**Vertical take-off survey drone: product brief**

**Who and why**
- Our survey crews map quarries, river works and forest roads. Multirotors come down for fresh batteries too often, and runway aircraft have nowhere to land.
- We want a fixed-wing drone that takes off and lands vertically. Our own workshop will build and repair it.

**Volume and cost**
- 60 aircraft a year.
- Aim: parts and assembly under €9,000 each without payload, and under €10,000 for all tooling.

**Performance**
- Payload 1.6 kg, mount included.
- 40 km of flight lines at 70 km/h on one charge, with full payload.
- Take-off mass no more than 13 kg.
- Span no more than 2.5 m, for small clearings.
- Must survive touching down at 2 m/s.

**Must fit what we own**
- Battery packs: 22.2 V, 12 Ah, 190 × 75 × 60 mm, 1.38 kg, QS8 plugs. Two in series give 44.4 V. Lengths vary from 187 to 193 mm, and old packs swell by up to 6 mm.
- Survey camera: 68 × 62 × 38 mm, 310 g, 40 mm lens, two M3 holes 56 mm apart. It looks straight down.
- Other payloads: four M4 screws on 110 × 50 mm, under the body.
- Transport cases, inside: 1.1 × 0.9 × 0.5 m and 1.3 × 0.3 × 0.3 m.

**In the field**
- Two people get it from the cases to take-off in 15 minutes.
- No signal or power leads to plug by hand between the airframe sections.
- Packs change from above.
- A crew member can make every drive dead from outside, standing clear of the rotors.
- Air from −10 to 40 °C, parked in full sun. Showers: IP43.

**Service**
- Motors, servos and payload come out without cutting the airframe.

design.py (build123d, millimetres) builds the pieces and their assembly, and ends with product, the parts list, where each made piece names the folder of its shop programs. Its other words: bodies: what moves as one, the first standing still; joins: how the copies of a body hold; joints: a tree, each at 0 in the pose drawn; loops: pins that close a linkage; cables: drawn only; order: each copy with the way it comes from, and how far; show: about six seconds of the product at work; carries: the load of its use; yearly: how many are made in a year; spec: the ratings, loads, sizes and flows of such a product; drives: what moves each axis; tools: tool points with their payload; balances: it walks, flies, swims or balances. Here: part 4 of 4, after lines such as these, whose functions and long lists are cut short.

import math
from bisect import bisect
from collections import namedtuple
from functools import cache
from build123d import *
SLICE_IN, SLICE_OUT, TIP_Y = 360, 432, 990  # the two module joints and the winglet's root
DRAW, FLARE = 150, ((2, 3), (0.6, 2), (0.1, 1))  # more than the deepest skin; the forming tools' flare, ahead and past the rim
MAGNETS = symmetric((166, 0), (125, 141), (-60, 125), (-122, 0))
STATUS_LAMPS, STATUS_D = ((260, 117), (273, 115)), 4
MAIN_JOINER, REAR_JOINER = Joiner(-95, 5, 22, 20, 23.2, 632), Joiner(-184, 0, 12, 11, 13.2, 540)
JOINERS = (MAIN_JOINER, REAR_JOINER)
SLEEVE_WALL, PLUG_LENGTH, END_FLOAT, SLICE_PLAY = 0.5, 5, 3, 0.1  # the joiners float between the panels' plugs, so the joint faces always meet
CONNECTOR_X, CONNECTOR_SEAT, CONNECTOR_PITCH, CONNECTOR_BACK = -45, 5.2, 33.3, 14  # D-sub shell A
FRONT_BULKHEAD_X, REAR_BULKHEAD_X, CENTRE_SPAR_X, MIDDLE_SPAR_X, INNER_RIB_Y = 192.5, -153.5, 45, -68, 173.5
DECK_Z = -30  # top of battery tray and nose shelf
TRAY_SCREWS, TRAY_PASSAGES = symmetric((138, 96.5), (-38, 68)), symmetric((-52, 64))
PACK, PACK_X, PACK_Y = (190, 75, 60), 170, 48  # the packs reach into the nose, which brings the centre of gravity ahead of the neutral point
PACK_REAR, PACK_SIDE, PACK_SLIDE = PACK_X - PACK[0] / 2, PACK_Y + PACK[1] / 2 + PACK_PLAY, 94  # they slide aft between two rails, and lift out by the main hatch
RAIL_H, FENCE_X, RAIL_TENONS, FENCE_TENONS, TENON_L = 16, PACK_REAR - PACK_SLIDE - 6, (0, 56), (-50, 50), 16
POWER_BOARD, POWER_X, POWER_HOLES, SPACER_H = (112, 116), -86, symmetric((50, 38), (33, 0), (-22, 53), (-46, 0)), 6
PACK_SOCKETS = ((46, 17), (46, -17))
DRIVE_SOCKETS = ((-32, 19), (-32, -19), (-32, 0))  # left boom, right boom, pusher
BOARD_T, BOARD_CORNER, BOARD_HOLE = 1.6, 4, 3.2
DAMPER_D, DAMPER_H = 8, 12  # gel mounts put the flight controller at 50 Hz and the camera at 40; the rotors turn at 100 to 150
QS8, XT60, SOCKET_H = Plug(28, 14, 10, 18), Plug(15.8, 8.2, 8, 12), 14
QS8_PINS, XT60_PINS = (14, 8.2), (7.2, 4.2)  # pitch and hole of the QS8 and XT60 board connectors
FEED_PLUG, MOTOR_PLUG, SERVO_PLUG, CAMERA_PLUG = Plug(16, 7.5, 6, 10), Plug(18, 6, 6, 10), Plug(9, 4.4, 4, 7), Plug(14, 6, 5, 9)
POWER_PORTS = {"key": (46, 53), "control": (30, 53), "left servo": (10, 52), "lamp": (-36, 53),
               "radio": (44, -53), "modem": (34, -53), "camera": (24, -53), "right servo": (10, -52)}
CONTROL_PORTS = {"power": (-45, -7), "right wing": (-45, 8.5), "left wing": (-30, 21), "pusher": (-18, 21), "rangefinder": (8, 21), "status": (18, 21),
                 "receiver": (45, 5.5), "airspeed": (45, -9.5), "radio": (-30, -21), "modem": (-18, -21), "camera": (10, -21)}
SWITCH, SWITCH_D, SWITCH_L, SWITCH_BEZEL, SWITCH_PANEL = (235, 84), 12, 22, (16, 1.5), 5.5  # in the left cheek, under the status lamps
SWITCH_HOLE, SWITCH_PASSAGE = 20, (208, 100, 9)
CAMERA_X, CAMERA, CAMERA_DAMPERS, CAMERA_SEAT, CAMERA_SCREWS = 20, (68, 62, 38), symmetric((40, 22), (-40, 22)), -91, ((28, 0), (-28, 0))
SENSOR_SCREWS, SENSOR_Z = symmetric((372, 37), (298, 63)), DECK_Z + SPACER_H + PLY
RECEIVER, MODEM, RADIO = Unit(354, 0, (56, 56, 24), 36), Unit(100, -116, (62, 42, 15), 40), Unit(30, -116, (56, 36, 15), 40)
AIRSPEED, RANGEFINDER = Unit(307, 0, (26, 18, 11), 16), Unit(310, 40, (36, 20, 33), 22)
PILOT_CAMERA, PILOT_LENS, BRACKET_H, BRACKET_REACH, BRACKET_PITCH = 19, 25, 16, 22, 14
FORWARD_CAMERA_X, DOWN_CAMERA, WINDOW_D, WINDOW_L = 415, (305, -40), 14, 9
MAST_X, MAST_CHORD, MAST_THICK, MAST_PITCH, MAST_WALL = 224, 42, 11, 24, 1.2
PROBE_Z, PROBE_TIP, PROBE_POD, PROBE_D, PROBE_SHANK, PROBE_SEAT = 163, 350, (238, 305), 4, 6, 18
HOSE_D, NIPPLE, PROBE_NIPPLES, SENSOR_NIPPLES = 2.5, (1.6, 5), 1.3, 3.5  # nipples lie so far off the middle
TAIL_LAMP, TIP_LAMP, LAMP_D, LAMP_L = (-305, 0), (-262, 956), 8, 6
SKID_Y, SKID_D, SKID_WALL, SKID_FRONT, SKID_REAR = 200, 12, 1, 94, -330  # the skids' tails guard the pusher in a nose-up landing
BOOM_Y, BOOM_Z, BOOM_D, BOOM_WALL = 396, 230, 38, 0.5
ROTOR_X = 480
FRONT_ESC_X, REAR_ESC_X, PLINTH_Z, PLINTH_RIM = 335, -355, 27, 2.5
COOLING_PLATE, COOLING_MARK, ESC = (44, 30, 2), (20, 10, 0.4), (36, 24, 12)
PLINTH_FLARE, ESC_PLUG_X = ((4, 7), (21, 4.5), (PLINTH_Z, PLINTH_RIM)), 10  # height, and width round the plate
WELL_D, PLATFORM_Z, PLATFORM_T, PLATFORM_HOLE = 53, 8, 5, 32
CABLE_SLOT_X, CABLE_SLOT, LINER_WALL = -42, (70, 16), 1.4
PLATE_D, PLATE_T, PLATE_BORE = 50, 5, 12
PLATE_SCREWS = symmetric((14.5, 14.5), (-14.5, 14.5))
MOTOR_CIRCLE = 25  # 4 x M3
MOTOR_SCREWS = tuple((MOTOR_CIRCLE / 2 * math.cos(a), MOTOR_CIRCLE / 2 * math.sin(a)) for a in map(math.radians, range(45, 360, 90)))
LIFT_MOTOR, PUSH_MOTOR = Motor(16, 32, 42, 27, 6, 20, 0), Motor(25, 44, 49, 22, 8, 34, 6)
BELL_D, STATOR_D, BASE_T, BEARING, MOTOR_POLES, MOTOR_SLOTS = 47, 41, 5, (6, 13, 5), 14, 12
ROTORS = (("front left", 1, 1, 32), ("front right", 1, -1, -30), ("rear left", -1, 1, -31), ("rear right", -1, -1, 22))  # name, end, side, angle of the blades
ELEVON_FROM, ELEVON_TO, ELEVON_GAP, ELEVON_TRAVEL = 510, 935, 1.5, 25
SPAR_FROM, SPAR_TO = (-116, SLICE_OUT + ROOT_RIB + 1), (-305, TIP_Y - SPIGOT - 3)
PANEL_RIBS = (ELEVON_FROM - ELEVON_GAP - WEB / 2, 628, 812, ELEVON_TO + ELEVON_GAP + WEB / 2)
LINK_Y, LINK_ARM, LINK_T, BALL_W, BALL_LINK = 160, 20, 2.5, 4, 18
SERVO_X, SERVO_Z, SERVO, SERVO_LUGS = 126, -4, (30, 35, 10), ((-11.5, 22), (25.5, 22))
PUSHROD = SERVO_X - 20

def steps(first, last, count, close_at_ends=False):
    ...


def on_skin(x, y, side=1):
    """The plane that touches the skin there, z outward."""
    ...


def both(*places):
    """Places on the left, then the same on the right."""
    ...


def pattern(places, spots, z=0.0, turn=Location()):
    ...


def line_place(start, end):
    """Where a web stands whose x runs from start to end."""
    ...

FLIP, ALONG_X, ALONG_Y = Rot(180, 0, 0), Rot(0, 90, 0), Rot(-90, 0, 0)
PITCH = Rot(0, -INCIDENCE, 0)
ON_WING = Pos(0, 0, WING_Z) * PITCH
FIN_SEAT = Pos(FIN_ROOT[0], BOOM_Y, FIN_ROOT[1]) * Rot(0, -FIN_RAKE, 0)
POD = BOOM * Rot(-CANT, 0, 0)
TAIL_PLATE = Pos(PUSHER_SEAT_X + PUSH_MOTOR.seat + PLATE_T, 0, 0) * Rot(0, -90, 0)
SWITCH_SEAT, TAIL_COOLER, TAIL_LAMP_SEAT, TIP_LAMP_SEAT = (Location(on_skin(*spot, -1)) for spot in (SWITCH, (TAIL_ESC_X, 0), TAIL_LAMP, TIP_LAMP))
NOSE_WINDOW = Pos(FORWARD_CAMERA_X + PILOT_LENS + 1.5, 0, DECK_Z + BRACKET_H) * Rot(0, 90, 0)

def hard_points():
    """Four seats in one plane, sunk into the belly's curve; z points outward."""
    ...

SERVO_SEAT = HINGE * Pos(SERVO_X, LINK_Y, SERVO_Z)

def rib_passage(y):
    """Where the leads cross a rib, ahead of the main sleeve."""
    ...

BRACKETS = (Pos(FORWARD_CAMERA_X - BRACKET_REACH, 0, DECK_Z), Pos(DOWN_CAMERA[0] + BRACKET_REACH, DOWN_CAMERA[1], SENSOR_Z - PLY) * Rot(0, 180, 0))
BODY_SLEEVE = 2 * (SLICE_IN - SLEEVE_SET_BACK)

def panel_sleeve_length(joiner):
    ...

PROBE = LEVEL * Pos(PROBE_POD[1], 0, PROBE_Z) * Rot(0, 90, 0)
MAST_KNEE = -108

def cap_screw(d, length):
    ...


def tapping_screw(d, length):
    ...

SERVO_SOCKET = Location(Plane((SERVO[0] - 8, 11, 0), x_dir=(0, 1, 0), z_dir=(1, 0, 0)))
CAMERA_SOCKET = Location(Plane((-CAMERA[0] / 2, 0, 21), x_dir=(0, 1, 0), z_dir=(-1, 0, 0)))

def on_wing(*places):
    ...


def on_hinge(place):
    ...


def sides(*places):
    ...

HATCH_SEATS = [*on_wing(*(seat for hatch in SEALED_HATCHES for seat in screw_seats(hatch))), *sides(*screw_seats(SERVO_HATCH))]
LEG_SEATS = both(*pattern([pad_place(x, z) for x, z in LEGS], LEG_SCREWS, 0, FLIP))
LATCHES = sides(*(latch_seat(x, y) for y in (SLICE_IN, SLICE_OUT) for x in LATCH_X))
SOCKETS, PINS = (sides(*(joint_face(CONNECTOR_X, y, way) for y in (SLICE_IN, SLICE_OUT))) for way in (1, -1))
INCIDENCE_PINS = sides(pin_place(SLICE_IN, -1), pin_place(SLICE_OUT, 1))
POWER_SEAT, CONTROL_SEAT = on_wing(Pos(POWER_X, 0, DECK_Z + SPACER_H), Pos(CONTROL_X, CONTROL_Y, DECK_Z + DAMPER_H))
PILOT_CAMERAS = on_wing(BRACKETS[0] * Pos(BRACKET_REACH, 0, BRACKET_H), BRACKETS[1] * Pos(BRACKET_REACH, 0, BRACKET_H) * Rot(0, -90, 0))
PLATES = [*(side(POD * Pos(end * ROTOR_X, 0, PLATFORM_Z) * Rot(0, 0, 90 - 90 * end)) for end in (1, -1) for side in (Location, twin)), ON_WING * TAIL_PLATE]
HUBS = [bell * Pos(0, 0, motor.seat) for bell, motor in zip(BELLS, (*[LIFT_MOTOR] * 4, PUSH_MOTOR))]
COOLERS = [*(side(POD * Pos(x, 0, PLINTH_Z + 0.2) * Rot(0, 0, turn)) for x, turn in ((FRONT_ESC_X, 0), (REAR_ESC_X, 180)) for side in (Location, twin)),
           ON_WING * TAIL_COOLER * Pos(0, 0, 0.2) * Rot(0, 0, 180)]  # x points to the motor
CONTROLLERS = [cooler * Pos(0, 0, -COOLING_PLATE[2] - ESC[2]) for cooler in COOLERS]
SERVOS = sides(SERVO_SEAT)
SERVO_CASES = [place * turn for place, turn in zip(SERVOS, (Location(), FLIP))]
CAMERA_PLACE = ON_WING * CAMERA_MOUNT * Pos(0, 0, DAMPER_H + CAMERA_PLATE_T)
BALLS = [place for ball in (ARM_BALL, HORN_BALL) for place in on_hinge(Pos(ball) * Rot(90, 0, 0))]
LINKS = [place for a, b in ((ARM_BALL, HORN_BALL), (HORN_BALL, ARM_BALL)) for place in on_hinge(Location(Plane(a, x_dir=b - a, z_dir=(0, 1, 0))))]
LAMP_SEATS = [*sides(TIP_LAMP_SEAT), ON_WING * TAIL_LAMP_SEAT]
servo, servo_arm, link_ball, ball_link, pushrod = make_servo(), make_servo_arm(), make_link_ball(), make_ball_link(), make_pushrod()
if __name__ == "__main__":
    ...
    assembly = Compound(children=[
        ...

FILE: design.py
        *[place * Rot(0, 0, turn) * servo_arm for place, turn in zip(SERVOS, (0, 180))],  # Servo arm
        *[place * tapping_screw(2.2, 6.5) for place in sides(*pattern([SERVO_SEAT], SERVO_LUGS, 0.75))],  # Servo screw
        *[place * link_ball for place in BALLS],  # Link ball
        *[place * ball_link for place in LINKS],  # Ball link
        *[place * Pos(0, 0, BALL_W / 2) * cap_screw(2, 6) for place in BALLS],  # Ball screw
        *[place * Pos(10 + PUSHROD, 0) * ALONG_X * pushrod for place in LINKS[:2]],  # Pushrod
    ])


# ---- The product

def n(name, *numbers):
    return [f"{name}-{k}" for k in numbers or (1,)]


def upto(name, count, first=1):
    return n(name, *range(first, first + count))


def numbers(vector):
    return [round(v, 4) for v in vector]


def at(place):
    return numbers(place.position)


def out(place):
    return numbers(place.z_axis.direction)


def made(material, finish, *names):
    return {name: {"folder": name.lower().replace(" ", "_"), "material": material, "finish": finish} for name in names}


def bought(title, finish, material, grams, **more):
    return {"bought": title, "finish": finish, "material": material, "grams": grams, **more}


def tapped(d, points, z, depth):
    return [{"male": False, "d": d, "pitch": PITCHES[d], "from": [x, y, z], "to": [x, y, z + depth]} for x, y in points]


def threaded(d, z, length):
    return [{"male": True, "d": d, "pitch": PITCHES[d], "from": [0, 0, z], "to": [0, 0, z + length]}]


def shelf_unit(title, unit, grams, finish="black plastic"):
    return bought(title, finish, "ABS", grams, threads=tapped(3, ((unit.pitch / 2, 0), (-unit.pitch / 2, 0)), 0, 6))


def carbon_tube(title, d, wall, length, finish="#38383a plastic"):
    """Roll-wrapped, 1.55 g/cm3."""
    return bought(f"{title} {d:g} x {d - 2 * wall:g} x {length:g}", finish, "carbon fibre", round(1.55e-3 * math.pi * (d - wall) * wall * length, 1))


def motor_parts(name, title, motor, grams):
    return {
        f"{name} motor base": bought(title, BLACK, "aluminium 6061-T6", grams[0], threads=tapped(3, MOTOR_SCREWS, 0, BASE_T)),
        f"{name} stator": bought(title, "copper", "electrical steel M270-35A", grams[1]),
        f"{name} bearing": bought(title, "stainless steel", "stainless steel 420", 3),
        f"{name} bell": bought(title, "chrome", "aluminium 7075-T6", grams[2], threads=threaded(motor.shaft, motor.seat + 6, motor.stud - 6)),
        f"{name} magnets": bought(title, "nickel", "neodymium", grams[3])}


PITCHES = {2: 0.4, 2.5: 0.45, 3: 0.5, 6: 1, 8: 1.25, 12: 1}
WHITE, BLUE, CARBON, BLACK = "white paint", "#2f5590 paint", "#38383a plastic", "black anodised"
HANDS = ("Left", "Right")
LATCH = "flush over-centre draw latch 58 x 23 with sprung bail and keeper, stainless"
SERVO_UNIT = "sealed digital wing servo 30 x 35 x 10, 7.4 V 1.5 A, 1.1 N m, metal gears 300:1"
BALL_UNIT = "ball link M2.5 with 5 mm brass ball"
JOINT_UNIT = "sealed float-mount D-sub 7W2, shell A, 2 x 50 A and 5 x 5 A"

PIECES = {
    **made("ASA", WHITE, "Body top", "Body bottom", *(f"{hand} panel {side}" for hand in HANDS for side in ("top", "bottom"))),
    **made("PA12", WHITE, "Nose hatch", "Main hatch", "Rear hatch", "Payload hatch", "Tail mount", "Probe mast", "Front pod", "Rear pod",
           "Keel", "Cooler seat", "Switch seat", *(f"{hand} {name}" for hand in HANDS for name in ("slice", "elevon", "servo cover"))),
    **made("PA12", BLUE, "Fin", "Left winglet", "Right winglet", "Front leg", "Rear leg", "Skid plug"),
    **made("PA12", "black plastic", "Nose frame", "Main frame", "Rear frame", "Payload frame", "Camera bracket", "Pack stop", "Pack buffer"),
    **made("PA12", "white plastic", "Hinge lug", "Main sleeve plug", "Rear sleeve plug", "Slot liner",
           *(f"{hand} {name}" for hand in HANDS for name in ("body rib", "panel rib", "servo frame", "body strip", "root strip", "tip strip"))),
    **made("ASA", "white plastic", "Rear bulkhead", "Inner rib", "Centre spar", "Middle spar", "Panel spar", "Hinge spar",
           "First rib", "Second rib", "Third rib", "Fourth rib"),
    **made("plywood", "birch", "Front bulkhead", "Battery tray", "Nose shelf", "Sensor plate", "Pack rail", "Pack fence"),
    **made("foam", "black foam", "Joint seal", "Pack pad"),
    **made("aluminium 6061-T6", "aluminium", "Boom tube", "Camera plate", "Horn"),
    **made("aluminium 6061-T6", BLACK, "Motor plate", "Cooling plate", "Propeller washer"),
    **made("stainless steel 304", "stainless steel", "Hinge wire"),
    **made("FR4", "green plastic", "Power board", "Flight controller"),
    **motor_parts("Lift", "brushless outrunner motor 4116, 240 KV, 44.4 V 1100 W, knurled propeller seat", LIFT_MOTOR, (28, 100, 42, 24)),
    **motor_parts("Pusher", "brushless outrunner motor 4125, 190 KV, 44.4 V 1200 W, vented bell, knurled propeller seat", PUSH_MOTOR, (34, 165, 62, 38)),
    "Clockwise propeller": bought("carbon propeller 16 x 5.4, clockwise", CARBON, "carbon fibre", 28),
    "Anticlockwise propeller": bought("carbon propeller 16 x 5.4, anticlockwise", CARBON, "carbon fibre", 28),
    "Pusher propeller": bought("carbon pusher propeller 15.5 x 10", CARBON, "carbon fibre", 34),
    "Speed controller": bought("potted brushless speed controller 100 V 40 A, sensorless, with input capacitors and opto-isolated pulse input", "black plastic", "epoxy", 34),
    "Controller plug": bought("keyed plug, 2 x 40 A and two signal contacts", "yellow plastic", "PA6", 3),
    "Motor plug": bought("keyed three-pole motor plug 40 A", "yellow plastic", "PA6", 3),
    "Servo plug": bought("keyed three-pole servo plug 3 A", "black plastic", "PA6", 0.5),
    "Camera plug": bought("keyed six-pole plug 2 A", "black plastic", "PA6", 1),
    "Lead bush": bought("nylon cable bush 8 x 5", "black plastic", "PA6", 0.1),
    "Battery": bought("lithium polymer pack 6S 22.2 V 12 Ah 15C with protection board and thermistor", "#30343a plastic", "PVC", 1380),
    "Strap": bought("hook-and-loop battery strap 20 x 400, with buckle", "black fabric", "fabric", 8, flexible=True),
    "Main joiner": carbon_tube("carbon tube", MAIN_JOINER.d, (MAIN_JOINER.d - MAIN_JOINER.bore) / 2, 2 * MAIN_JOINER.reach),
    "Rear joiner": carbon_tube("carbon tube", REAR_JOINER.d, (REAR_JOINER.d - REAR_JOINER.bore) / 2, 2 * REAR_JOINER.reach),
    **{f"{name} {where}": carbon_tube("carbon wing-tube sleeve", joiner.sleeve, SLEEVE_WALL, length) for name, joiner in zip(("Main", "Rear"), JOINERS)
       for where, length in (("sleeve", BODY_SLEEVE), ("panel sleeve", panel_sleeve_length(joiner)))},
    "Skid": carbon_tube("carbon tube", SKID_D, SKID_WALL, SKID_FRONT - SKID_REAR, BLUE),
    **{f"{name} seal": bought("self-adhesive EPDM foam tape 4 x 1.8, semi-closed cell, 4 kPa", "black foam", "foam", 1)
       for name in ("Nose", "Main", "Rear", "Payload")},
    "Latch base": bought(LATCH, "#55565a steel", "stainless steel 304", 6),
    "Latch lever": bought(LATCH, "stainless steel", "stainless steel 304", 3),
    "Latch bail": bought(LATCH, "stainless steel", "stainless steel 304", 1),
    "Latch keeper": bought(LATCH, "#55565a steel", "stainless steel 304", 3),
    "Joint socket": bought(f"{JOINT_UNIT}, socket", "nickel", "steel DC01", 12),
    "Joint plug": bought(f"{JOINT_UNIT}, plug", "nickel", "steel DC01", 11),
    "Connector gasket": bought("EPDM foam gasket for D-sub shell A, 1.5 thick", "black foam", "foam", 0.1),
    "Pack socket": bought("QS8 board connector 150 A", "black plastic", "PA6", 14),
    "Pack plug": bought("QS8-S anti-spark plug 150 A", "black plastic", "PA6", 18),
    "Drive socket": bought("XT60 board connector 60 A", "yellow plastic", "PA6", 3),
    "Drive plug": bought("XT60 plug 60 A", "yellow plastic", "PA6", 4),
    "Arming switch": bought("sealed miniature key switch M12, changeover, 1 A", "nickel", "brass C360", 14, threads=threaded(SWITCH_D, 0, -14)),
    "Switch nut": {"bought": "ISO4035 M12x1"},
    "Satellite receiver": shelf_unit("dual-band GNSS receiver with antenna, compass, time pulse and event input, 5 V 0.2 A", RECEIVER, 48, "light grey plastic"),
    "Modem": shelf_unit("LTE modem with antenna, 12 V 0.5 A", MODEM, 45),
    "Radio": shelf_unit("2.4 GHz data radio with antenna, 12 V 0.3 A", RADIO, 35),
    "Airspeed sensor": shelf_unit("air data sensor, differential and static pressure, two 1.6 nipples, 5 V 5 mA", AIRSPEED, 6),
    "Rangefinder": shelf_unit("laser rangefinder 100 m, 5 V 0.15 A", RANGEFINDER, 32),
    "Pitot probe": bought("pitot-static probe 4 x 45 on a 6 x 18 shank, two 1.6 nipples", "stainless steel", "stainless steel 304", 6),
    "Pilot camera": bought("pilot-view camera 19 x 19, 5 V 0.2 A", "black plastic", "ABS", 9, threads=[
        {"male": False, "d": 2, "pitch": 0.4, "from": [0, s * PILOT_CAMERA / 2, 0], "to": [0, s * (PILOT_CAMERA / 2 - 4), 0]} for s in (1, -1)]),
    "Pilot window": bought("acrylic window 14 x 9", "clear", "acrylic", 1.6),

    "Survey camera": bought("survey camera, 1 inch sensor, 16 mm lens, exposure contact and serial input, 12 V 0.5 A", "black plastic", "ABS", 310, threads=tapped(3, CAMERA_SCREWS, 0, 6)),
    "Camera window": bought("coated glass window 46 x 2", "clear", "glass", 8),
    "Red lamp": bought("sealed LED navigation lamp 8 mm, red, 7.4 V 0.2 W", "red plastic", "PC", 1),
    "Green lamp": bought("sealed LED navigation lamp 8 mm, green, 7.4 V 0.2 W", "green plastic", "PC", 1),
    "White lamp": bought("sealed snap-in LED navigation lamp 8 mm, white, 7.4 V 0.2 W", "clear", "PC", 1),
    "Status lamp": bought("sealed snap-in LED indicator 4 mm, 5 V 0.05 W", "grey plastic", "PC", 0.3),
    "Servo": bought(SERVO_UNIT, BLACK, "aluminium 6061-T6", 25),
    "Servo arm": bought(SERVO_UNIT, "aluminium", "aluminium 6061-T6", 3,
                        threads=[{"male": False, "d": 2, "pitch": 0.4, "from": [0, -LINK_T / 2, -LINK_ARM], "to": [0, LINK_T / 2, -LINK_ARM]}]),
    "Link ball": bought(BALL_UNIT, "brass", "brass C360", 0.4),
    "Ball link": bought(BALL_UNIT, "black plastic", "PA6", 0.5,
                        threads=[{"male": False, "d": 2.5, "pitch": 0.45, "from": [BALL_LINK, 0, 0], "to": [BALL_LINK - 9, 0, 0]}]),
    "Pushrod": {"bought": f"ROD M2.5x{PUSHROD}"},
    "Spacer": bought("male-female hexagon standoff M3 x 6 + 8, aluminium", "aluminium", "aluminium 6061-T6", 0.45, threads=tapped(3, [(0, 0)], SPACER_H, -5) + threaded(3, 0, -8)),
    "Board damper": bought("silicone gel vibration mount 8 x 12 M3, 0.6 N/mm, stud 8 and tapped hole", "light grey rubber", "silicone",
                           1.7, threads=tapped(3, [(0, 0)], DAMPER_H, -5) + threaded(3, 0, -8)),
    "Camera damper": bought("silicone gel vibration mount 8 x 12 M3, 5 N/mm, stud 4.5 and tapped hole", "dark grey rubber", "silicone",
                            1.5, threads=tapped(3, [(0, 0)], DAMPER_H, -5) + threaded(3, 0, -4.5)),
    "Propeller nut": bought("self-locking spinner nut M6, 14 x 15", BLACK, "aluminium 7075-T6", 3.5, threads=tapped(6, [(0, 0)], 0, 10)),
    "Stop screw": bought("knurled thumb screw M3 x 10, with collar, head 12 x 7.5", "stainless steel", "stainless steel 303", 3.7, threads=threaded(3, 0, -10)),
    "Plate sleeve": bought("aluminium round spacer M3 x 5, plain, outside 6", "aluminium", "aluminium 6061-T6", 0.27),
    "Plate washer": bought("large or penny washer ISO7093 M3, 9 x 0.8, zinc steel", "zinc steel", "mild steel S235", 0.35),
    **{name: {"bought": title} for title, names in {  # machine screws go in with medium thread locker
        "ISO7380 M3x6": ("Hatch screw", "Board screw", "Camera screw", "Tray screw", "Unit screw"),
        "ISO4762 M2x5": ("Pilot camera screw",), "ISO4762 M2x6": ("Ball screw",),
        "ISO4762 M3x10": ("Motor screw", "Plate screw"), "ISO4762 M4x16": ("Leg screw",), "ISO2338 6x24": ("Incidence pin",), "ISO2338 3x6": ("Boom pin",),
        "TAPPING 2.2x6.5": ("Latch screw", "Connector screw", "Servo screw"), "TAPPING 2.9x9.5": ("Bracket screw", "Mast screw"),
        "INSERT M3x4": ("Hatch insert", "Tray insert", "Camera insert"), "INSERT M4x6": ("Payload insert",), "INSERT M4x8": ("Leg insert",),
        "ISO7089 M3": ("Hatch washer",), "ISO7089 M4": ("Leg washer",), "ISO7089 M8": ("Pusher washer",),
        "ISO10511 M3": ("Board nut",), "ISO7040 M8": ("Pusher nut",), "MAGNET 10x3": ("Magnet",)}.items() for name in names},
}
PIECES["Motor plate"]["threads"] = tapped(3, PLATE_SCREWS, 0, PLATE_T)
PIECES["Horn"]["threads"] = PIECES["Servo arm"]["threads"]

ROTOR_NAMES = [*(f"{rotor[0]} rotor" for rotor in ROTORS), "pusher"]
PROPELLERS = ["Clockwise propeller-1", "Anticlockwise propeller-1", "Anticlockwise propeller-2", "Clockwise propeller-2", "Pusher propeller-1"]
HUB_PARTS = [*([f"Propeller washer-{k}", f"Propeller nut-{k}"] for k in (1, 2, 3, 4)), ["Pusher washer-1", "Pusher nut-1"]]
FIXED_PARTS, TURNING_PARTS = zip(*(([*n(f"{name} motor base", k), *n(f"{name} stator", k), *n(f"{name} bearing", 2 * k - 1, 2 * k)],
                                    [*n(f"{name} bell", k), *n(f"{name} magnets", k)])
                                   for name, k in (*(("Lift", k) for k in (1, 2, 3, 4)), ("Pusher", 1))))
SIDES = tuple(enumerate(HANDS, 1))
FRAME_MAGNETS, HATCH_MAGNETS = (upto("Magnet", len(MAGNETS), first) for first in (1, len(MAGNETS) + 1))
FRAME_SCREWS = {"Nose": range(1, 6), "Rear": range(6, 11), "Payload": range(11, 15), "Left servo": range(15, 19), "Right servo": range(19, 23)}

# Latches, key switch, main hatch and the modules on their joiners move only when it is rigged; they are drawn shut, without joints
BODIES = {
    "airframe": ["Body bottom-1"],
    **{name: [*turning, blades, *hub] for name, turning, blades, hub in zip(ROTOR_NAMES, TURNING_PARTS, PROPELLERS, HUB_PARTS)},
    **{f"{hand.lower()} {name}": copies for k, hand in SIDES for name, copies in (
        ("servo arm", [*n("Servo arm", k), *n("Link ball", k), *n("Ball screw", k)]),
        ("pushrod", [*n("Pushrod", k), *n("Ball link", k, k + 2)]),
        ("elevon", [*n(f"{hand} elevon"), *n("Horn", k), *n("Link ball", k + 2), *n("Ball screw", k + 2)]))},
}


def joined(how, firsts, seconds):
    return [[a, b, how] for a in firsts for b in seconds]


def paired(how, firsts, seconds):
    return [[a, b, how] for a, b in zip(firsts, seconds)]


def strips(hand):
    return [*n(f"{hand} root strip"), *n(f"{hand} tip strip")]


def side_joins(k, hand):
    top, bottom, root = n(f"{hand} panel top"), n(f"{hand} panel bottom"), n(f"{hand} panel rib")
    ribs = [f"{name} rib-{k}" for name in ("First", "Second", "Third", "Fourth")]
    sleeves = [f"Main panel sleeve-{k}", f"Rear panel sleeve-{k}"]
    return [
        *joined("glue", n("Boom tube", k), [*n(f"{hand} slice"), *n("Front pod", k), *n("Rear pod", k), *n("Slot liner", k)]),
        *joined("glue", [*n("Fin", k), *n("Boom pin", k), *n("Incidence pin", 2 * k - 1, 2 * k), *n("Joint seal", 2 * k - 1, 2 * k)], n(f"{hand} slice")),
        *joined("glue", top + bottom, [*root, *ribs, *n("Panel spar", k), *n("Hinge spar", k), *n(f"{hand} winglet"), *strips(hand)]),
        *joined("glue", n("Panel spar", k), [*root, *ribs]),
        *joined("glue", bottom, [*top, *n(f"{hand} servo frame"), *n(("Red lamp", "Green lamp")[k - 1])]),
        *joined("glue", sleeves, [*root, ribs[0]]),
        [sleeves[0], ribs[1], "glue"],
        *paired("glue", sleeves, [f"Main sleeve plug-{k}", f"Rear sleeve plug-{k}"]),
        *joined("glue", upto("Hinge lug", 3, 3 * k - 2), n("Hinge spar", k)),
        *joined("glue", n("Horn", k), n(f"{hand} elevon")),
        *joined("glue", n("Skid", k), [*n("Front leg", k), *n("Rear leg", k), *n("Skid plug", 2 * k - 1, 2 * k)]),
        *joined("tie", n("Strap", 2 * k - 1, 2 * k), [*n("Battery", k), *n("Battery tray")]),  # closed by hook and loop
    ]


JOINS = [
    *joined("glue", [*n("Body bottom"), *n("Body top")],
            [*n("Front bulkhead"), *n("Rear bulkhead"), *n("Inner rib", 1, 2), *n("Centre spar", 1, 2), *n("Middle spar", 1, 2),
             *n("Left body rib"), *n("Right body rib"), *n("Tail mount"), *n("Left body strip"), *n("Right body strip")]),
    *joined("glue", [*n("Pack rail", 1, 2), *n("Pack fence")], n("Battery tray")),
    *joined("glue", [*n("Front bulkhead"), *n("Centre spar", 1, 2)], n("Keel")),
    *joined("glue", n("Pack buffer", 1, 2), n("Nose shelf")),
    *paired("glue", n("Pack pad", 1, 2), n("Pack buffer", 1, 2)),
    *joined("glue", [*n("Body top"), *n("Keel"), *n("Payload frame"), *n("Nose shelf"), *n("Cooler seat"), *n("Switch seat"), *n("Pilot window", 1, 2)],
            n("Body bottom")),
    *joined("glue", n("Body top"), [*n("Nose frame"), *n("Main frame"), *n("Rear frame")]),
    *paired("snap", [*n("Status lamp", 1, 2), *n("White lamp")], [*n("Body top", 1, 1), *n("Body bottom")]),
    # Carbon doesn't grow with the ASA body: the sleeves are bonded inboard only, the rear one, close behind the stiff bulkhead, in one rib
    *joined("glue", n("Main sleeve"), n("Inner rib", 1, 2)),
    *joined("glue", n("Rear sleeve"), n("Inner rib", 1)),
    *([f"{name} seal-1", f"{name} frame-1", "glue"] for name in ("Nose", "Main", "Rear", "Payload")),
    *(join for name, screws in FRAME_SCREWS.items() for join in joined("press", n("Hatch insert", *screws), n(f"{name} frame"))),
    *joined("press", upto("Leg insert", 16) + upto("Tray insert", 4), n("Keel")),
    *joined("press", upto("Camera insert", 4) + upto("Payload insert", 4), n("Payload hatch")),
    *joined("glue", FRAME_MAGNETS, n("Main frame")),
    *joined("glue", HATCH_MAGNETS, n("Main hatch")),
    *paired("magnet", FRAME_MAGNETS, HATCH_MAGNETS),
    ["Camera window-1", "Payload hatch-1", "glue"],
    *paired("glue", upto("Lead bush", 5), upto("Motor plate", 5)),
    ["Pitot probe-1", "Probe mast-1", "glue"],
    *paired("glue", upto("Speed controller", 5), upto("Cooling plate", 5)),
    # Bedded in silicone, which is cut to change a controller from outside
    *paired("glue", upto("Cooling plate", 5), [*n("Front pod", 1, 2), *n("Rear pod", 1, 2), *n("Cooler seat")]),
    *joined("solder", upto("Pack socket", 2) + upto("Drive socket", 3), n("Power board")),
    *paired("press", upto("Pack socket", 2) + upto("Drive socket", 3), upto("Pack plug", 2) + upto("Drive plug", 3)),
    *paired("press", upto("Controller plug", 5) + upto("Motor plug", 5), 2 * upto("Speed controller", 5)),
    *paired("press", [*n("Servo plug", 1, 2), *n("Camera plug")], [*n("Servo", 1, 2), *n("Survey camera")]),
    *(join for side in SIDES for join in side_joins(*side)),
]

HINGE_LINES = on_hinge(ALONG_Y)
HINGE_AXES = [out(HINGE_LINES[0]), out(HINGE_LINES[1] * FLIP)]
JOINTS = [
    *({"name": name, "type": "hinge", "on": "airframe", "moves": name, "at": at(hub), "axis": out(hub)} for name, hub in zip(ROTOR_NAMES, HUBS)),
    *({"name": f"{hand.lower()} {name}", "type": "hinge", "on": on, "moves": f"{hand.lower()} {moves}",
       "at": at(place), "axis": HINGE_AXES[k - 1], "range": [-travel, travel]}
      for k, hand in SIDES for name, on, moves, place, travel in (
        ("servo", "airframe", "servo arm", SERVOS[k - 1], ELEVON_TRAVEL),
        ("ball link", f"{hand.lower()} servo arm", "pushrod", BALLS[k - 1], ELEVON_TRAVEL + 2),
        ("elevon", "airframe", "elevon", on_hinge(Pos(0, LINK_Y))[k - 1], ELEVON_TRAVEL + 1))),
]


def put(copies, place=ON_WING, travel=150):
    return {"put": copies, "from": out(place), "travel": travel}


def each(name, first, places, travel=15):
    return [put(n(name, k), place, travel) for k, place in enumerate(places, first)]


def group(name, first, *later):
    return {"group": name, "steps": [{"put": first}, *later]}


def fitted(name, first, later, place=ON_WING, travel=150):
    """Built aside, then put in."""
    return [group(name, first, *later), put([f"@{name}"], place, travel)]


BELOW = ON_WING * FLIP


def inserts(name):
    screws = FRAME_SCREWS[name]
    return each("Hatch insert", screws[0], HATCH_SEATS[screws[0] - 1:screws[-1]])


def hatch_screws(name):
    screws = FRAME_SCREWS[name]
    return [step for piece in ("Hatch washer", "Hatch screw") for step in each(piece, screws[0], HATCH_SEATS[screws[0] - 1:screws[-1]])]


def connector_steps(name, k):
    number = k if name == "Joint socket" else k + len(SOCKETS)
    place = (SOCKETS + PINS)[number - 1]
    return [put(n("Connector gasket", number), place, 15), put(n(name, k), place, 25), put(upto("Connector screw", 2, 2 * number - 1), place, 15)]


def pilot_camera_steps(k):
    place = ON_WING * BRACKETS[k - 1]
    return [put(n("Camera bracket", k), place, 15), put(n("Bracket screw", 2 * k - 1, 2 * k), place * FLIP, 15), put(n("Pilot camera", k), place, 30),
            *each("Pilot camera screw", 2 * k - 1, [PILOT_CAMERAS[k - 1] * Rot(turn, 0, 0) for turn in (90, -90)], 10)]


def drive_steps(k):
    plate = PLATES[k - 1]
    return [*fitted(f"drive {k}", FIXED_PARTS[k - 1] + TURNING_PARTS[k - 1], [
        put(n("Motor plate", k), plate * FLIP, 15), put(n("Lead bush", k), plate * FLIP, 15), put(upto("Motor screw", 4, 4 * k - 3), plate * FLIP, 15)], plate, 70),
            *(put(upto(f"Plate {name}", 4, 4 * k - 3), plate * FLIP, 30) for name in ("sleeve", "washer", "screw"))]


def controller_steps(k):
    """The plugs come out through the opening on the slack of their leads, and go back in with the controller."""
    below = COOLERS[k - 1] * FLIP
    return fitted(f"controller {k}", n("Cooling plate", k),
                  [put(n("Speed controller", k), below, 10), put([*n("Controller plug", k), *n("Motor plug", k)], below, 10)], COOLERS[k - 1], 30)


def boom_steps(k, hand):
    """The harness is soldered to the connectors on the bench, and drawn through pylon and tube before the pods go on."""
    pod, faces = both(POD)[k - 1], INCIDENCE_PINS[2 * k - 2:2 * k]
    return fitted(f"{hand} boom", n(f"{hand} slice"), [
        *fitted(f"{hand} boom tube", n("Boom tube", k), [put(n("Slot liner", k), pod, 10)], pod * ALONG_X, 450), put(n("Boom pin", k), pod * FLIP, 10),
        *connector_steps("Joint plug", 2 * k - 1), *connector_steps("Joint socket", 2 * k),
        put(n("Front pod", k), pod * ALONG_X, 200), put(n("Rear pod", k), pod * ALONG_X * FLIP, 80), put(n("Fin", k), ON_WING * FIN_SEAT, 20),
        *each("Incidence pin", 2 * k - 1, faces), *each("Joint seal", 2 * k - 1, faces),
        *(step for j in (k, k + 2) for step in (*drive_steps(j), *controller_steps(j)))], SOCKETS[2 * k - 2], 300)


def panel_steps(k, hand):
    outboard, inboard, hinge = SOCKETS[2 * k - 1], PINS[2 * k - 1], HINGE_LINES[k - 1]
    aft = on_hinge(ALONG_X * FLIP)[k - 1]
    return fitted(f"{hand} panel", n(f"{hand} panel bottom"), [
        *fitted(f"{hand} servo frame", n(f"{hand} servo frame"), inserts(f"{hand} servo"), ON_WING, 30),
        *fitted(f"{hand} spar", n(f"{hand} panel rib"), [put(n("Panel spar", k), sides(line_place(SPAR_FROM, SPAR_TO) * ALONG_X)[k - 1], 15)], ON_WING, 50),
        *fitted(f"{hand} hinge spar", n("Hinge spar", k), [put(upto("Hinge lug", 3, 3 * k - 2), aft * FLIP, 25)], ON_WING, 50),
        put([*strips(hand), *n(f"{hand} winglet")], ON_WING, 50),
        put([f"{name} rib-{k}" for name in ("First", "Second", "Third", "Fourth")], ON_WING, 50),
        *(step for name in ("Main", "Rear") for step in fitted(f"{hand} {name} sleeve", n(f"{name} panel sleeve", k),
            [put(n(f"{name} sleeve plug", k), outboard, 10)], inboard, 230)),
        *connector_steps("Joint plug", 2 * k), put(n(("Red lamp", "Green lamp")[k - 1]), LAMP_SEATS[k - 1], 15), put(n(f"{hand} panel top"), ON_WING, 50),
        group(f"{hand} elevon", n(f"{hand} elevon"), put(n("Horn", k), BELOW, 20)),
        {"put": [f"@{hand} elevon"], "path": [numbers(aft.z_axis.direction * 4.4), numbers(ON_WING.x_axis.direction * -90)]},
        put(n("Hinge wire", k), hinge * FLIP, 520),
        *fitted(f"{hand} servo", n(f"{hand} servo cover"), [
            put([*n("Servo", k), *n("Servo arm", k)], ON_WING, 30), put(n("Servo screw", 2 * k - 1, 2 * k), ON_WING, 15),
            put(n("Servo plug", k), SERVO_CASES[k - 1] * SERVO_SOCKET, 5)], BELOW, 30),
        *hatch_screws(f"{hand} servo"),
        *fitted(f"{hand} pushrod", n("Pushrod", k), [put([*n("Ball link", j), *n("Link ball", j)], LINKS[j - 1] * ALONG_X * FLIP, 12) for j in (k, k + 2)],
                hinge * FLIP, 12),
        put(n("Ball screw", k, k + 2), hinge * FLIP, 12)], outboard, 230)


ORDER = [
    {"put": ["Body bottom-1"]},
    *fitted("payload frame", n("Payload frame"), [*inserts("Payload"), put(n("Payload seal"), BELOW, 40)]),
    *fitted("keel", n("Keel"), [*each("Leg insert", 1, LEG_SEATS), put(upto("Tray insert", 4), ON_WING, 15)]),
    put([*n("Left body strip"), *n("Right body strip")], ON_WING, 30),
    put(n("Switch seat"), ON_WING * SWITCH_SEAT * FLIP, 15),
    put(n("Arming switch"), ON_WING * SWITCH_SEAT, 30),
    put(n("Switch nut"), ON_WING * SWITCH_SEAT * FLIP, 25),
    put([*n("Front bulkhead"), *n("Rear bulkhead"), *n("Centre spar", 1, 2), *n("Middle spar", 1, 2), *n("Left body rib"), *n("Right body rib")], ON_WING, 200),
    put(n("Inner rib", 1, 2)),
    *fitted("tail", n("Tail mount"), drive_steps(5)),
    put(n("Cooler seat")),
    *controller_steps(5),
    put(n("White lamp"), LAMP_SEATS[2], 15),
    put(n("Pilot window", 1), ON_WING * NOSE_WINDOW, 20),
    put(n("Pilot window", 2), BELOW, 20),
    *fitted("nose shelf", n("Nose shelf"), [
        put([*upto("Spacer", 4, 8), *n("Pack buffer", 1, 2)], ON_WING, 15), put(n("Pack pad", 1, 2), ON_WING * ALONG_X * FLIP, 15),
        put(upto("Board nut", 4, 12), BELOW, 15), *pilot_camera_steps(1)]),
    *fitted("mast", n("Probe mast"), [put(n("Pitot probe"), ON_WING * PROBE, 30)], BELOW, 90),  # both hoses are on the probe, and lead it in
    put(n("Mast screw"), ON_WING, 15),
    *fitted("tray", n("Battery tray"), [
        put([*upto("Spacer", 7), *upto("Board damper", 4), *n("Modem"), *n("Radio"), *n("Pack rail", 1, 2)], ON_WING, 15), put(n("Pack fence"), ON_WING, 15),
        put([*upto("Board nut", 11), *upto("Unit screw", 4)], BELOW, 15),
        *fitted("power board", n("Power board"), [put(upto("Pack socket", 2) + upto("Drive socket", 3), ON_WING, 15)], ON_WING, 15),
        put(n("Flight controller"), ON_WING, 15), put(upto("Board screw", 10), ON_WING, 15)]),
    put(upto("Tray screw", 4), ON_WING, 15),
    put([*n("Main sleeve"), *n("Rear sleeve")], SOCKETS[0], 740),
    put(upto("Drive plug", 3), ON_WING, 15),
    *connector_steps("Joint socket", 1),
    *connector_steps("Joint socket", 3),
    *fitted("upper skin", n("Body top"), [
        *(step for name in ("Nose", "Rear") for step in fitted(f"{name} frame", n(f"{name} frame"), [*inserts(name), put(n(f"{name} seal"), ON_WING, 70)], BELOW)),
        *fitted("main frame", n("Main frame"), [put(FRAME_MAGNETS, ON_WING, 20), put(n("Main seal"), ON_WING, 70)], BELOW),
        *each("Status lamp", 1, on_wing(*(Location(on_skin(x, y)) for x, y in STATUS_LAMPS)))]),
    *fitted("sensors", n("Sensor plate"), [
        put([*n("Satellite receiver"), *n("Airspeed sensor")], ON_WING, 15), put(upto("Unit screw", 4, 5), BELOW, 15), *pilot_camera_steps(2),
        put(n("Rangefinder"), BELOW, 15), put(n("Unit screw", 9, 10), ON_WING, 15)], ON_WING, 180),
    put(upto("Board screw", 4, 11), ON_WING, 15),
    *(step for k, hand in SIDES for step in (
        put([*n("Front leg", k), *n("Rear leg", k)], LEG_SEATS[8 * k - 8], 20),
        *(put(upto(name, 8, 8 * k - 7), LEG_SEATS[8 * k - 8], 18) for name in ("Leg washer", "Leg screw")),
        put(n("Skid", k), (ALONG_X, ALONG_X * FLIP)[k - 1], SKID_FRONT - SKID_REAR),  # bonded in the legs as they stand
        put(n("Skid plug", 2 * k - 1), ALONG_X, 10), put(n("Skid plug", 2 * k), ALONG_X * FLIP, 10))),
    *fitted("payload", n("Payload hatch"), [
        put([*upto("Camera insert", 4), *n("Camera window")], CAMERA_PLACE, 20), put(upto("Camera damper", 4), CAMERA_PLACE, 15),
        put(upto("Payload insert", 4), ON_WING * hard_points()[0], 15),
        *fitted("camera", n("Survey camera"), [put(n("Camera plate"), CAMERA_PLACE * FLIP, 25), put(n("Camera screw", 5, 6), CAMERA_PLACE * FLIP, 15)],
                CAMERA_PLACE, 30),
        put(upto("Camera screw", 4), CAMERA_PLACE, 15), put(n("Camera plug"), CAMERA_PLACE * CAMERA_SOCKET, 10)], BELOW, 100),
    *hatch_screws("Payload"),
    put([*n("Main joiner"), *n("Rear joiner")], SOCKETS[0], 1020),
    *(step for side in SIDES for step in (*boom_steps(*side), *panel_steps(*side))),
    *(step for k, seat in enumerate(LATCHES, 1) for step in (
        put([f"Latch {part}-{k}" for part in ("base", "lever", "bail", "keeper")], seat, 15), put(upto("Latch screw", 3, 3 * k - 2), seat, 15))),
    *(put([copy], hub, 45) for hub, blades, parts in zip(HUBS, PROPELLERS, HUB_PARTS) for copy in (blades, *parts)),
    {"put": n("Battery", 1, 2), "path": [numbers((PITCH * Pos(*move)).position) for move in ((-PACK_SLIDE, 0, 0), (0, 0, DRAW))]},
    put(n("Pack stop"), ON_WING, 15),
    put(n("Stop screw"), ON_WING, 15),
    {"put": upto("Strap", 4), "in_place": "threaded"},
    put(upto("Pack plug", 2), ON_WING, 15),
    put([*n("Nose hatch"), *n("Rear hatch")], ON_WING, 60),
    *hatch_screws("Nose"),
    *hatch_screws("Rear"),
    *fitted("main hatch", n("Main hatch"), [put(HATCH_MAGNETS, BELOW, 15)], ON_WING, 70),
]


def ways(points):
    return [(b - a).normalized() for a, b in zip((points[0], *points), (*points[1:], points[-1]))]


def lead(d, colour, *points):
    return {"d": d, "finish": f"{colour} rubber", "through": [["airframe", numbers(point), numbers(way)] for point, way in zip(points, ways(points))]}


def pair(d, colour, *points):
    """A thin lead of two to ten cores, drawn as two side by side along the points"""
    apart, offsets = Vector(0.3, 1, 0.2), []
    for way in ways(points):
        apart = (apart - way * apart.dot(way)).normalized()
        offsets.append(apart * d * 0.51)
    return [lead(d, shade, *(point + offset * s for point, offset in zip(points, offsets))) for shade, s in ((colour, 1), ("black", -1))]


def via(place, *points, side=1):
    """Points in a place's frame; with side -1, their twins on the right."""
    return [Vector(p.X, side * p.Y, p.Z) for p in ((place * Pos(*point)).position for point in points)]


def inside(*points, side=1):
    return via(ON_WING, *points, side=side)


def port(seat, spot, rise=8):
    return via(seat, (*spot, BOARD_T), (*spot, BOARD_T + rise))


def control_lead(name, *points, d=1.6):
    return pair(d, "grey", *port(CONTROL_SEAT, CONTROL_PORTS[name]), *points)


def supply_lead(name, *points):
    return pair(1.6, "orange", *port(POWER_SEAT, POWER_PORTS[name], 12), *points)


def coil(first, last, turns, radius, z=0.0):
    """Slack: a loose helix along x, which starts and ends at its lowest."""
    return [(x, radius * math.sin(turn), z - radius * math.cos(turn))
            for x, turn in zip(steps(first, last, 6 * turns), steps(0, 2 * math.pi * turns, 6 * turns))]


def shifted(points, x=0.0, y=0.0, z=0.0):
    return [(a + x, b + y, c + z) for a, b, c in points]


POLES = (("red", 1), ("black", -1))
PHASES = (("yellow", 1.55, -0.9), ("blue", -1.55, -0.9), ("white", 0, 1.75))
SOCKET_TOP = DECK_Z + SPACER_H + BOARD_T + SOCKET_H
UNDER_PLUGS = PLINTH_Z + 0.2 - COOLING_PLATE[2] - ESC[2] - FEED_PLUG.grip
JOINT_BACKS = (SLICE_IN - CONNECTOR_BACK, SLICE_IN + CONNECTOR_BACK, SLICE_OUT - CONNECTOR_BACK, SLICE_OUT + CONNECTOR_BACK)
BEHIND_FENCE = FENCE_X - 4


def boom_leads(side, way, esc_x):
    """From the slice's plug down the pylon and along the tube to a controller's plug, and from its other plug to the motor."""
    feed, phases, hole = esc_x - way * ESC_PLUG_X, esc_x + way * ESC_PLUG_X, way * (ROTOR_X - MOTOR_CIRCLE / 2)
    return [
        *(lead(d, colour, *inside(*((CONNECTOR_X + x, JOINT_BACKS[1] + (20 + y) * math.sin(turn), way * 2.2 - (20 + y) * (1 - math.cos(turn)))
                                   for turn in steps(0, math.pi / 2, 4)), side=side),
               *via(POD, (CABLE_SLOT_X + x + way * 5, y, 12), (CABLE_SLOT_X + x + way * 22, y, 0),
                    *shifted(coil(CABLE_SLOT_X + way * 70, CABLE_SLOT_X + way * 230, 2, 9), y=1.3 * y),
                    (feed - way * 30, 1.3 * y, -9), (feed - way * 13, 1.3 * y, -10), (feed - way * 3.5, 1.3 * y, -6), (feed, 1.3 * y, UNDER_PLUGS), side=side))
          for d, colour, x, y in ((3.5, "red", 9, 3), (3.5, "black", -9, -3), (2, "grey", 0, 0))),
        *(lead(3, colour, *via(POD, (phases, 3 * a, UNDER_PLUGS), (phases + way * 3.5, 3 * a, -5), (phases + way * 13, 2 * a, b - 8.5),
                               *shifted(coil(phases + way * 26, hole - way * 30, 1, 9, 1), y=a, z=b), (hole - way * (13 + b), a, b - 7),
                               (hole - way * (3 + b), a, b - 3.5), (hole - way * b, a, PLATFORM_Z - 2), (hole - way * b, a, PLATFORM_Z + PLATE_T + BASE_T + 2), side=side))
          for colour, a, b in PHASES)]


def to_joint(x, z):
    return (CONNECTOR_X + x, 150, z + 1), (CONNECTOR_X + x, INNER_RIB_Y, z), (CONNECTOR_X + x, 300, z / 2), (CONNECTOR_X + x, JOINT_BACKS[0], z / 3)


def from_joint(x):
    return (CONNECTOR_X + x, JOINT_BACKS[3], 0), (CONNECTOR_X + x + 4, 466, 1), *shifted(map(rib_passage, PANEL_RIBS[:2]), x)


def wing_leads(side, hand):
    (pack_x, pack_y), (feed_x, feed_y) = ((POWER_X + x, y) for x, y in (PACK_SOCKETS[0], DRIVE_SOCKETS[0]))
    servo_loop = ((60, -30, 7), (66, -8, 6), (61, 12, 4), (51, 17, 2), (40, 12, 0), (SERVO[0] - 8 + SERVO_PLUG.grip, 11, 0))
    return [
        *(lead(7, colour, *inside((PACK_REAR, PACK_Y + 6 * s * side, 16), (PACK_REAR - 24, PACK_Y - 4 + 6 * s * side, 19), *shifted(
            ((18, 12, 41), (-15, 2, 51), (pack_x + 7, 0, 43), (pack_x, 0, 26), (pack_x, 0, SOCKET_TOP + QS8.grip)), y=pack_y + QS8_PINS[0] / 2 * s * side), side=side))
          for colour, s in POLES),
        *(lead(4.5, colour, *inside(*shifted(((feed_x, feed_y, SOCKET_TOP + XT60.grip), (feed_x + 1, feed_y + 3, 15), (feed_x + 7, feed_y + 15, 25)), 3.6 * s),
                                    *shifted(((-92, 58, 26), (-68, 90, 16), (-52, 122, 5)), 3 * s, -2 * s), *to_joint(9 * s, 0), side=side)) for colour, s in POLES),
        *supply_lead(f"{hand} servo", *inside((-72, 60, -1), (-58, 90, -3), (-49, 120, -5), *to_joint(-2, -6), side=side)),
        *boom_leads(side, 1, FRONT_ESC_X), *boom_leads(side, -1, REAR_ESC_X),
        *pair(1.6, "orange", *inside((CONNECTOR_X + 4, JOINT_BACKS[1], 3), (CONNECTOR_X + 4, BOOM_Y, 8), (CONNECTOR_X + 4, JOINT_BACKS[2], 3), side=side)),
        lead(1, "grey", *inside((CONNECTOR_X - 4, JOINT_BACKS[1], 3), (CONNECTOR_X - 4, BOOM_Y, 8), (CONNECTOR_X - 4, JOINT_BACKS[2], 3), side=side)),
        *pair(1.4, "red", *inside(*from_joint(-3), side=side), *via(ON_WING * SERVO_SEAT, *servo_loop, side=side)),
        *pair(1, "orange", *inside(*from_joint(2), *map(rib_passage, PANEL_RIBS[2:]), (TIP_LAMP[0] + 7, TIP_LAMP[1] - 3, 5), side=side),
              *via(ON_WING * TIP_LAMP_SEAT, (0, 0, -LAMP_L), side=side))]


def to_nose(y, z, side=1):
    """Through the front bulkhead and past the packs."""
    return inside(*shifted(((160, 128, 8), (FRONT_BULKHEAD_X, 128, 8), (222, 117, 7), (255, 103, 6), (288, 97, 5)), y=y, z=z), side=side)


def crossing(z):
    """From the flight controller to the right, behind the packs' fence."""
    return inside((-12, 102, z), (BEHIND_FENCE + 1, 88, z), (BEHIND_FENCE, 60, z), (BEHIND_FENCE, -60, z), (BEHIND_FENCE + 1, -88, z))


def status_lead(x, y, z):
    return control_lead("status", *inside((78, 139, z)), *to_nose(0, z)[:3], *inside((x - 15, y - 12, 12 + z)),
                        *via(ON_WING * Location(on_skin(x, y)), (0, 0, -14), (0, 0, -LAMP_L)), d=1)


def camera_lead(side, z):
    """Down through the tray, and in a loop that lets the hatch be lowered and the plug be pulled."""
    x, y = TRAY_PASSAGES[0]
    return [*inside((x, y, -18), (x, y, -36), (x - 1, y - 7, z + 4), (-50, 34, z), (-58, -12, z), (-68, -28, z), (-77, -12, z), (-68, 4, z - 1), side=side),
            *via(CAMERA_PLACE * CAMERA_SOCKET, (2 * side, 0, CAMERA_PLUG.grip + 18), (2 * side, 0, CAMERA_PLUG.grip))]


def pilot_lead(y, *points):
    return pair(1.2, "yellow", *inside((MODEM.x + MODEM.size[0] / 2, MODEM.y + 2 * y, -22), (143, MODEM.y + 2 * y, -14)), *to_nose(y, 0, -1), *inside(*points))


def tail_plug(way, y):
    """Into the supply's plug (way -1) or the motor's, from an arch of slack above it."""
    arch = ((42, 62), (16, 58), (2, 40), (0, 16), (0, 0)) if way < 0 else ((22, 17), (11, 17), (3, 11), (0, 0))
    return via(CONTROLLERS[4], *((way * (ESC_PLUG_X + x), y, -FEED_PLUG.grip - z) for x, z in arch))


def hose(s):
    """Total pressure (s 1) or static pressure, pushed over a nipple at each end."""
    along = [(s * PROBE_NIPPLES + x, 0, -PROBE_SEAT - z) for x, z in ((0, 0), (0, 11), (-2, 19 + s), (-9, 24 + 2 * s))]
    return lead(HOSE_D, "clear", *via(ON_WING * PROBE, *along), *inside(
        (MAST_X + 3 - 2 * s, 0, MAST_KNEE - 5), (MAST_X - 1.5 * s, 0, MAST_KNEE + 14), (MAST_X - 1.5 * s, 0, DECK_Z - 2), (MAST_X + 4 - s, s, s - 19),
        (MAST_X + 16, 2 * s, -14), *((AIRSPEED.x - AIRSPEED.size[0] / 2 - x, s * SENSOR_NIPPLES, SENSOR_Z + 6) for x in (15, 0))))


# Supply rails, all from the power board:
#   44.4 V (50.4 V charged), 50 A in hover and 127 A at most, from the two packs in series: 8 AWG leads and QS8 plugs. Through shunts and fuses it feeds
#     each boom (50 A fuse, XT60, 12 AWG to the inner joint's two power contacts, 14 AWG on to each controller) and the pusher (40 A fuse, XT60, 12 AWG).
#     Each lift controller is set to 25 A from the supply and 30 A in the winding, the pusher's to 27 A. Controllers, transistors and capacitors bear
#     100 V and the regulators 75 V; the packs take what the rotors give back, and a diode takes surges from 57 V on (70 V at 18 A);
#   7.4 V, 3 A, one for each wing: its servo (1.5 A at stall) and tip lamp; the left one also feeds the tail lamp through a fuse;
#   12 V, 3 A: a fused lead each to modem, radio and survey camera; the modem feeds the two pilot cameras and takes their pictures;
#   5 V, 3 A: the flight controller, which passes it on to receiver, air data sensor, rangefinder and status lamps, each by its signal lead.
#   Each regulator has a fuse of its own, ahead of the drives' fuses and switch, and each voltage has its own kind of plug.
# Each motor has its own sensorless controller, which also brakes it, and three phase leads; there are no encoders, brakes or fans.
#   A lift rotor gives 50 N at 9000 rpm, so the four lift 1.75 times the take-off limit. A motor is changed with its plate, lead and plug.
# The flight controller's two wing leads carry the pulses for two controllers and a servo each; the pusher has a lead of its own.
# Stop: a latching transistor switch on the power board feeds all five drives. It is off when the packs are plugged in, and the key at off holds it off.
#   With the key at on, the flight controller sets it by ARM and clears it by STOP, each on a command from the ground, and reads it back. Both lines act
#   only when driven high, and the packs feed the latch: a reset of the processor, a dip of the 5 V or an open contact or lead stops nothing in flight.
# Survey: the flight controller logs to a microSD card. The camera's lead carries shutter, exposure contact and a serial line with time and position;
#   the receiver's carries its time pulse, and the exposure contact to its event input.
CABLES = [
    *wing_leads(1, "left"),
    *wing_leads(-1, "right"),
    *control_lead("left wing", *inside((8, 141, 2), (-20, 141, 6), (-38, 143, 7), *to_joint(2, 6)), d=2),
    *control_lead("right wing", *inside((-4, 120, 1)), *crossing(0), *inside((-36, 120, 5), *to_joint(2, 6), side=-1), d=2),

    *(lead(4, colour, *inside((POWER_X + DRIVE_SOCKETS[2][0] + 3.6 * s, 0, SOCKET_TOP + XT60.grip), (-122 + 3 * s, 2 * s, 16 + 2 * s), (-136, 4.5 * s, 25),
                              (REAR_BULKHEAD_X, 4.5 * s, 26)), *tail_plug(-1, 4.5 * s)) for colour, s in POLES),
    *control_lead("pusher", *inside((22, 137, 5), (-10, 126, 14), (-45, 100, 27), (-85, 60, 36), (-122, 14, 35), (REAR_BULKHEAD_X, 0, 28)),
                  *tail_plug(-1, 0), d=1),
    *(lead(3, colour, *tail_plug(1, 3 * a)[::-1], *inside(
        (-290, 2 * a, b - 9), *((x, a, b - MOTOR_CIRCLE / 2) for x in (-315, TAIL_PLATE.position.X - PLATE_T - BASE_T - 2)))) for colour, a, b in PHASES),
    *supply_lead("lamp", *inside((-128, 46, 2), (REAR_BULKHEAD_X, 28, 14), (-186, 24, 12), (-240, 24, -16), (-286, 16, -24), (-302, 4, -25)),
                 *via(LAMP_SEATS[2], (0, 0, -LAMP_L))),
    *supply_lead("control", *inside((-53, 60, -3), (-36, 92, -4), (-18, 106, -2), (-4, 111, -2)), *port(CONTROL_SEAT, CONTROL_PORTS["power"])[::-1]),
    *supply_lead("key", *inside((-38, 60, 2), (-28, 94, 9), (20, 112, 12), (110, 122, 6)), *to_nose(-5, -8)[:2], *inside(
        (205, 114, -8), (*SWITCH_PASSAGE[:2], DECK_Z + 6), (*SWITCH_PASSAGE[:2], DECK_Z - 4), (209, 92, -42), (214, 66, -42), (224, 58, -39)),
        *via(ON_WING * SWITCH_SEAT, (0, 0, -SWITCH_L - SWITCH_BEZEL[1]))),
    *supply_lead("camera", *inside((-59, -58, -5), (-54, -63, -9)), *camera_lead(-1, -49)),
    *control_lead("camera", *inside((48, 97, -2), (0, 95, -5), (-30, 92, -10), (-48, 70, -10)), *camera_lead(1, -55)),
    *supply_lead("radio", *inside((-39, -62, -4), (-30, -96, -12), (-14, -108, -21), (RADIO.x - RADIO.size[0] / 2, -108, -22))),
    *control_lead("radio", *inside((9, 99, -2)), *crossing(-4), *inside((-18, -116, -14), (-8, -123, -21), (RADIO.x - RADIO.size[0] / 2, -124, -22))),
    *supply_lead("modem", *inside((-48, -62, -2), (-32, -98, 0), (10, -120, -4), (68, -124, -6), (MODEM.x - 20, -124, DECK_Z + MODEM.size[2]))),
    *control_lead("modem", *inside((21, 101, 3)), *crossing(4), *inside((-12, -102, 3), (68, -108, -6), (MODEM.x - 20, -108, DECK_Z + MODEM.size[2]))),
    *control_lead("receiver", *inside((103, 126, 2)), *to_nose(0, 0), *inside((312, 78, 2), (334, 44, -6), (340, RECEIVER.size[1] / 2, -8))),
    *control_lead("airspeed", *inside((103, 112, -1)), *to_nose(0, -4), *inside((304, 78, -2), (309, 30, -12), (AIRSPEED.x, AIRSPEED.size[1] / 2, SENSOR_Z + 6))),
    *control_lead("rangefinder", *inside((66, 137, -1)), *to_nose(2, -8), *inside(
        (306, 86, -16), (311, 74, -26), (311, 62, -27), (311, RANGEFINDER.y + RANGEFINDER.size[1] / 2, -27))),
    *(wire for (x, y), z in zip(STATUS_LAMPS, (8, 4)) for wire in status_lead(x, y, z)),
    *pilot_lead(2, (312, -78, 8), (345, -44, 12), (378, -10, 10), (392, 0, -8), (FORWARD_CAMERA_X - 10, 0, DECK_Z + BRACKET_H)),
    *pilot_lead(-2, (304, -86, -12), (308, -74, -26), (307, -60, -27), (305, -46, -27.5), (DOWN_CAMERA[0], DOWN_CAMERA[1], DECK_Z)),
    hose(1),
    hose(-1),
]

ROTOR_WAYS = (-1, 1, 1, -1)
LIFTING = dict(zip(ROTOR_NAMES, ROTOR_WAYS))

product = {
    "name": "Tailless VTOL survey drone",
    "yearly": 60,
    "pieces": PIECES,
    "bodies": BODIES,
    "joins": JOINS,
    "joints": JOINTS,
    "loops": [{"between": [f"{hand.lower()} pushrod", f"{hand.lower()} elevon"], "at": at(BALLS[k + 1]), "axis": HINGE_AXES[k - 1]} for k, hand in SIDES],
    "drives": [
        *({"joint": name, "by": [fixed[1], turning[1]], "rated": 0.7, "peak": 1.2, "speed": rpm * 6}
          for name, fixed, turning, rpm in zip(ROTOR_NAMES, FIXED_PARTS, TURNING_PARTS, (*[9000] * 4, 7500))),
        *({"joint": f"{hand.lower()} servo", "by": [f"Servo-{k}", f"Servo arm-{k}"], "rated": 0.4, "peak": 1.1, "speed": 400} for k, hand in SIDES)],
    "tools": [{"on": "Camera plate-1", "at": at(CAMERA_PLACE), "payload_kg": 1.6}],
    "balances": True,  # it flies
    "cables": CABLES,
    "order": ORDER,
    "show": [
        {"move": {name: way * 1440 for name, way in LIFTING.items()}, "seconds": 2, "steady": True},
        {"move": {**{name: way * 2160 for name, way in LIFTING.items()}, "pusher": -720}, "seconds": 1, "steady": True},
        {"move": {"pusher": -1440, "left servo": ELEVON_TRAVEL, "right servo": ELEVON_TRAVEL}, "seconds": 1, "steady": True},
        {"move": {"pusher": -2160, "left servo": -ELEVON_TRAVEL, "right servo": ELEVON_TRAVEL}, "seconds": 1, "steady": True},
        {"move": {"pusher": -2880, "left servo": 0, "right servo": 0}, "seconds": 1, "steady": True}],
    "carries": [{"on": ["Camera plate-1"], "newtons": 16}],
    # Without the camera and its mount the pieces weigh 9.5 kg, and leads and paint 0.45; with 1.6 kg of payload it keeps the take-off limit of 11.6
    "spec": {"size": [None, 2130, 440], "grams": 10000 + 310, "volts": 44.4, "ip": 43},  # 10 kg with batteries, and the survey camera
}
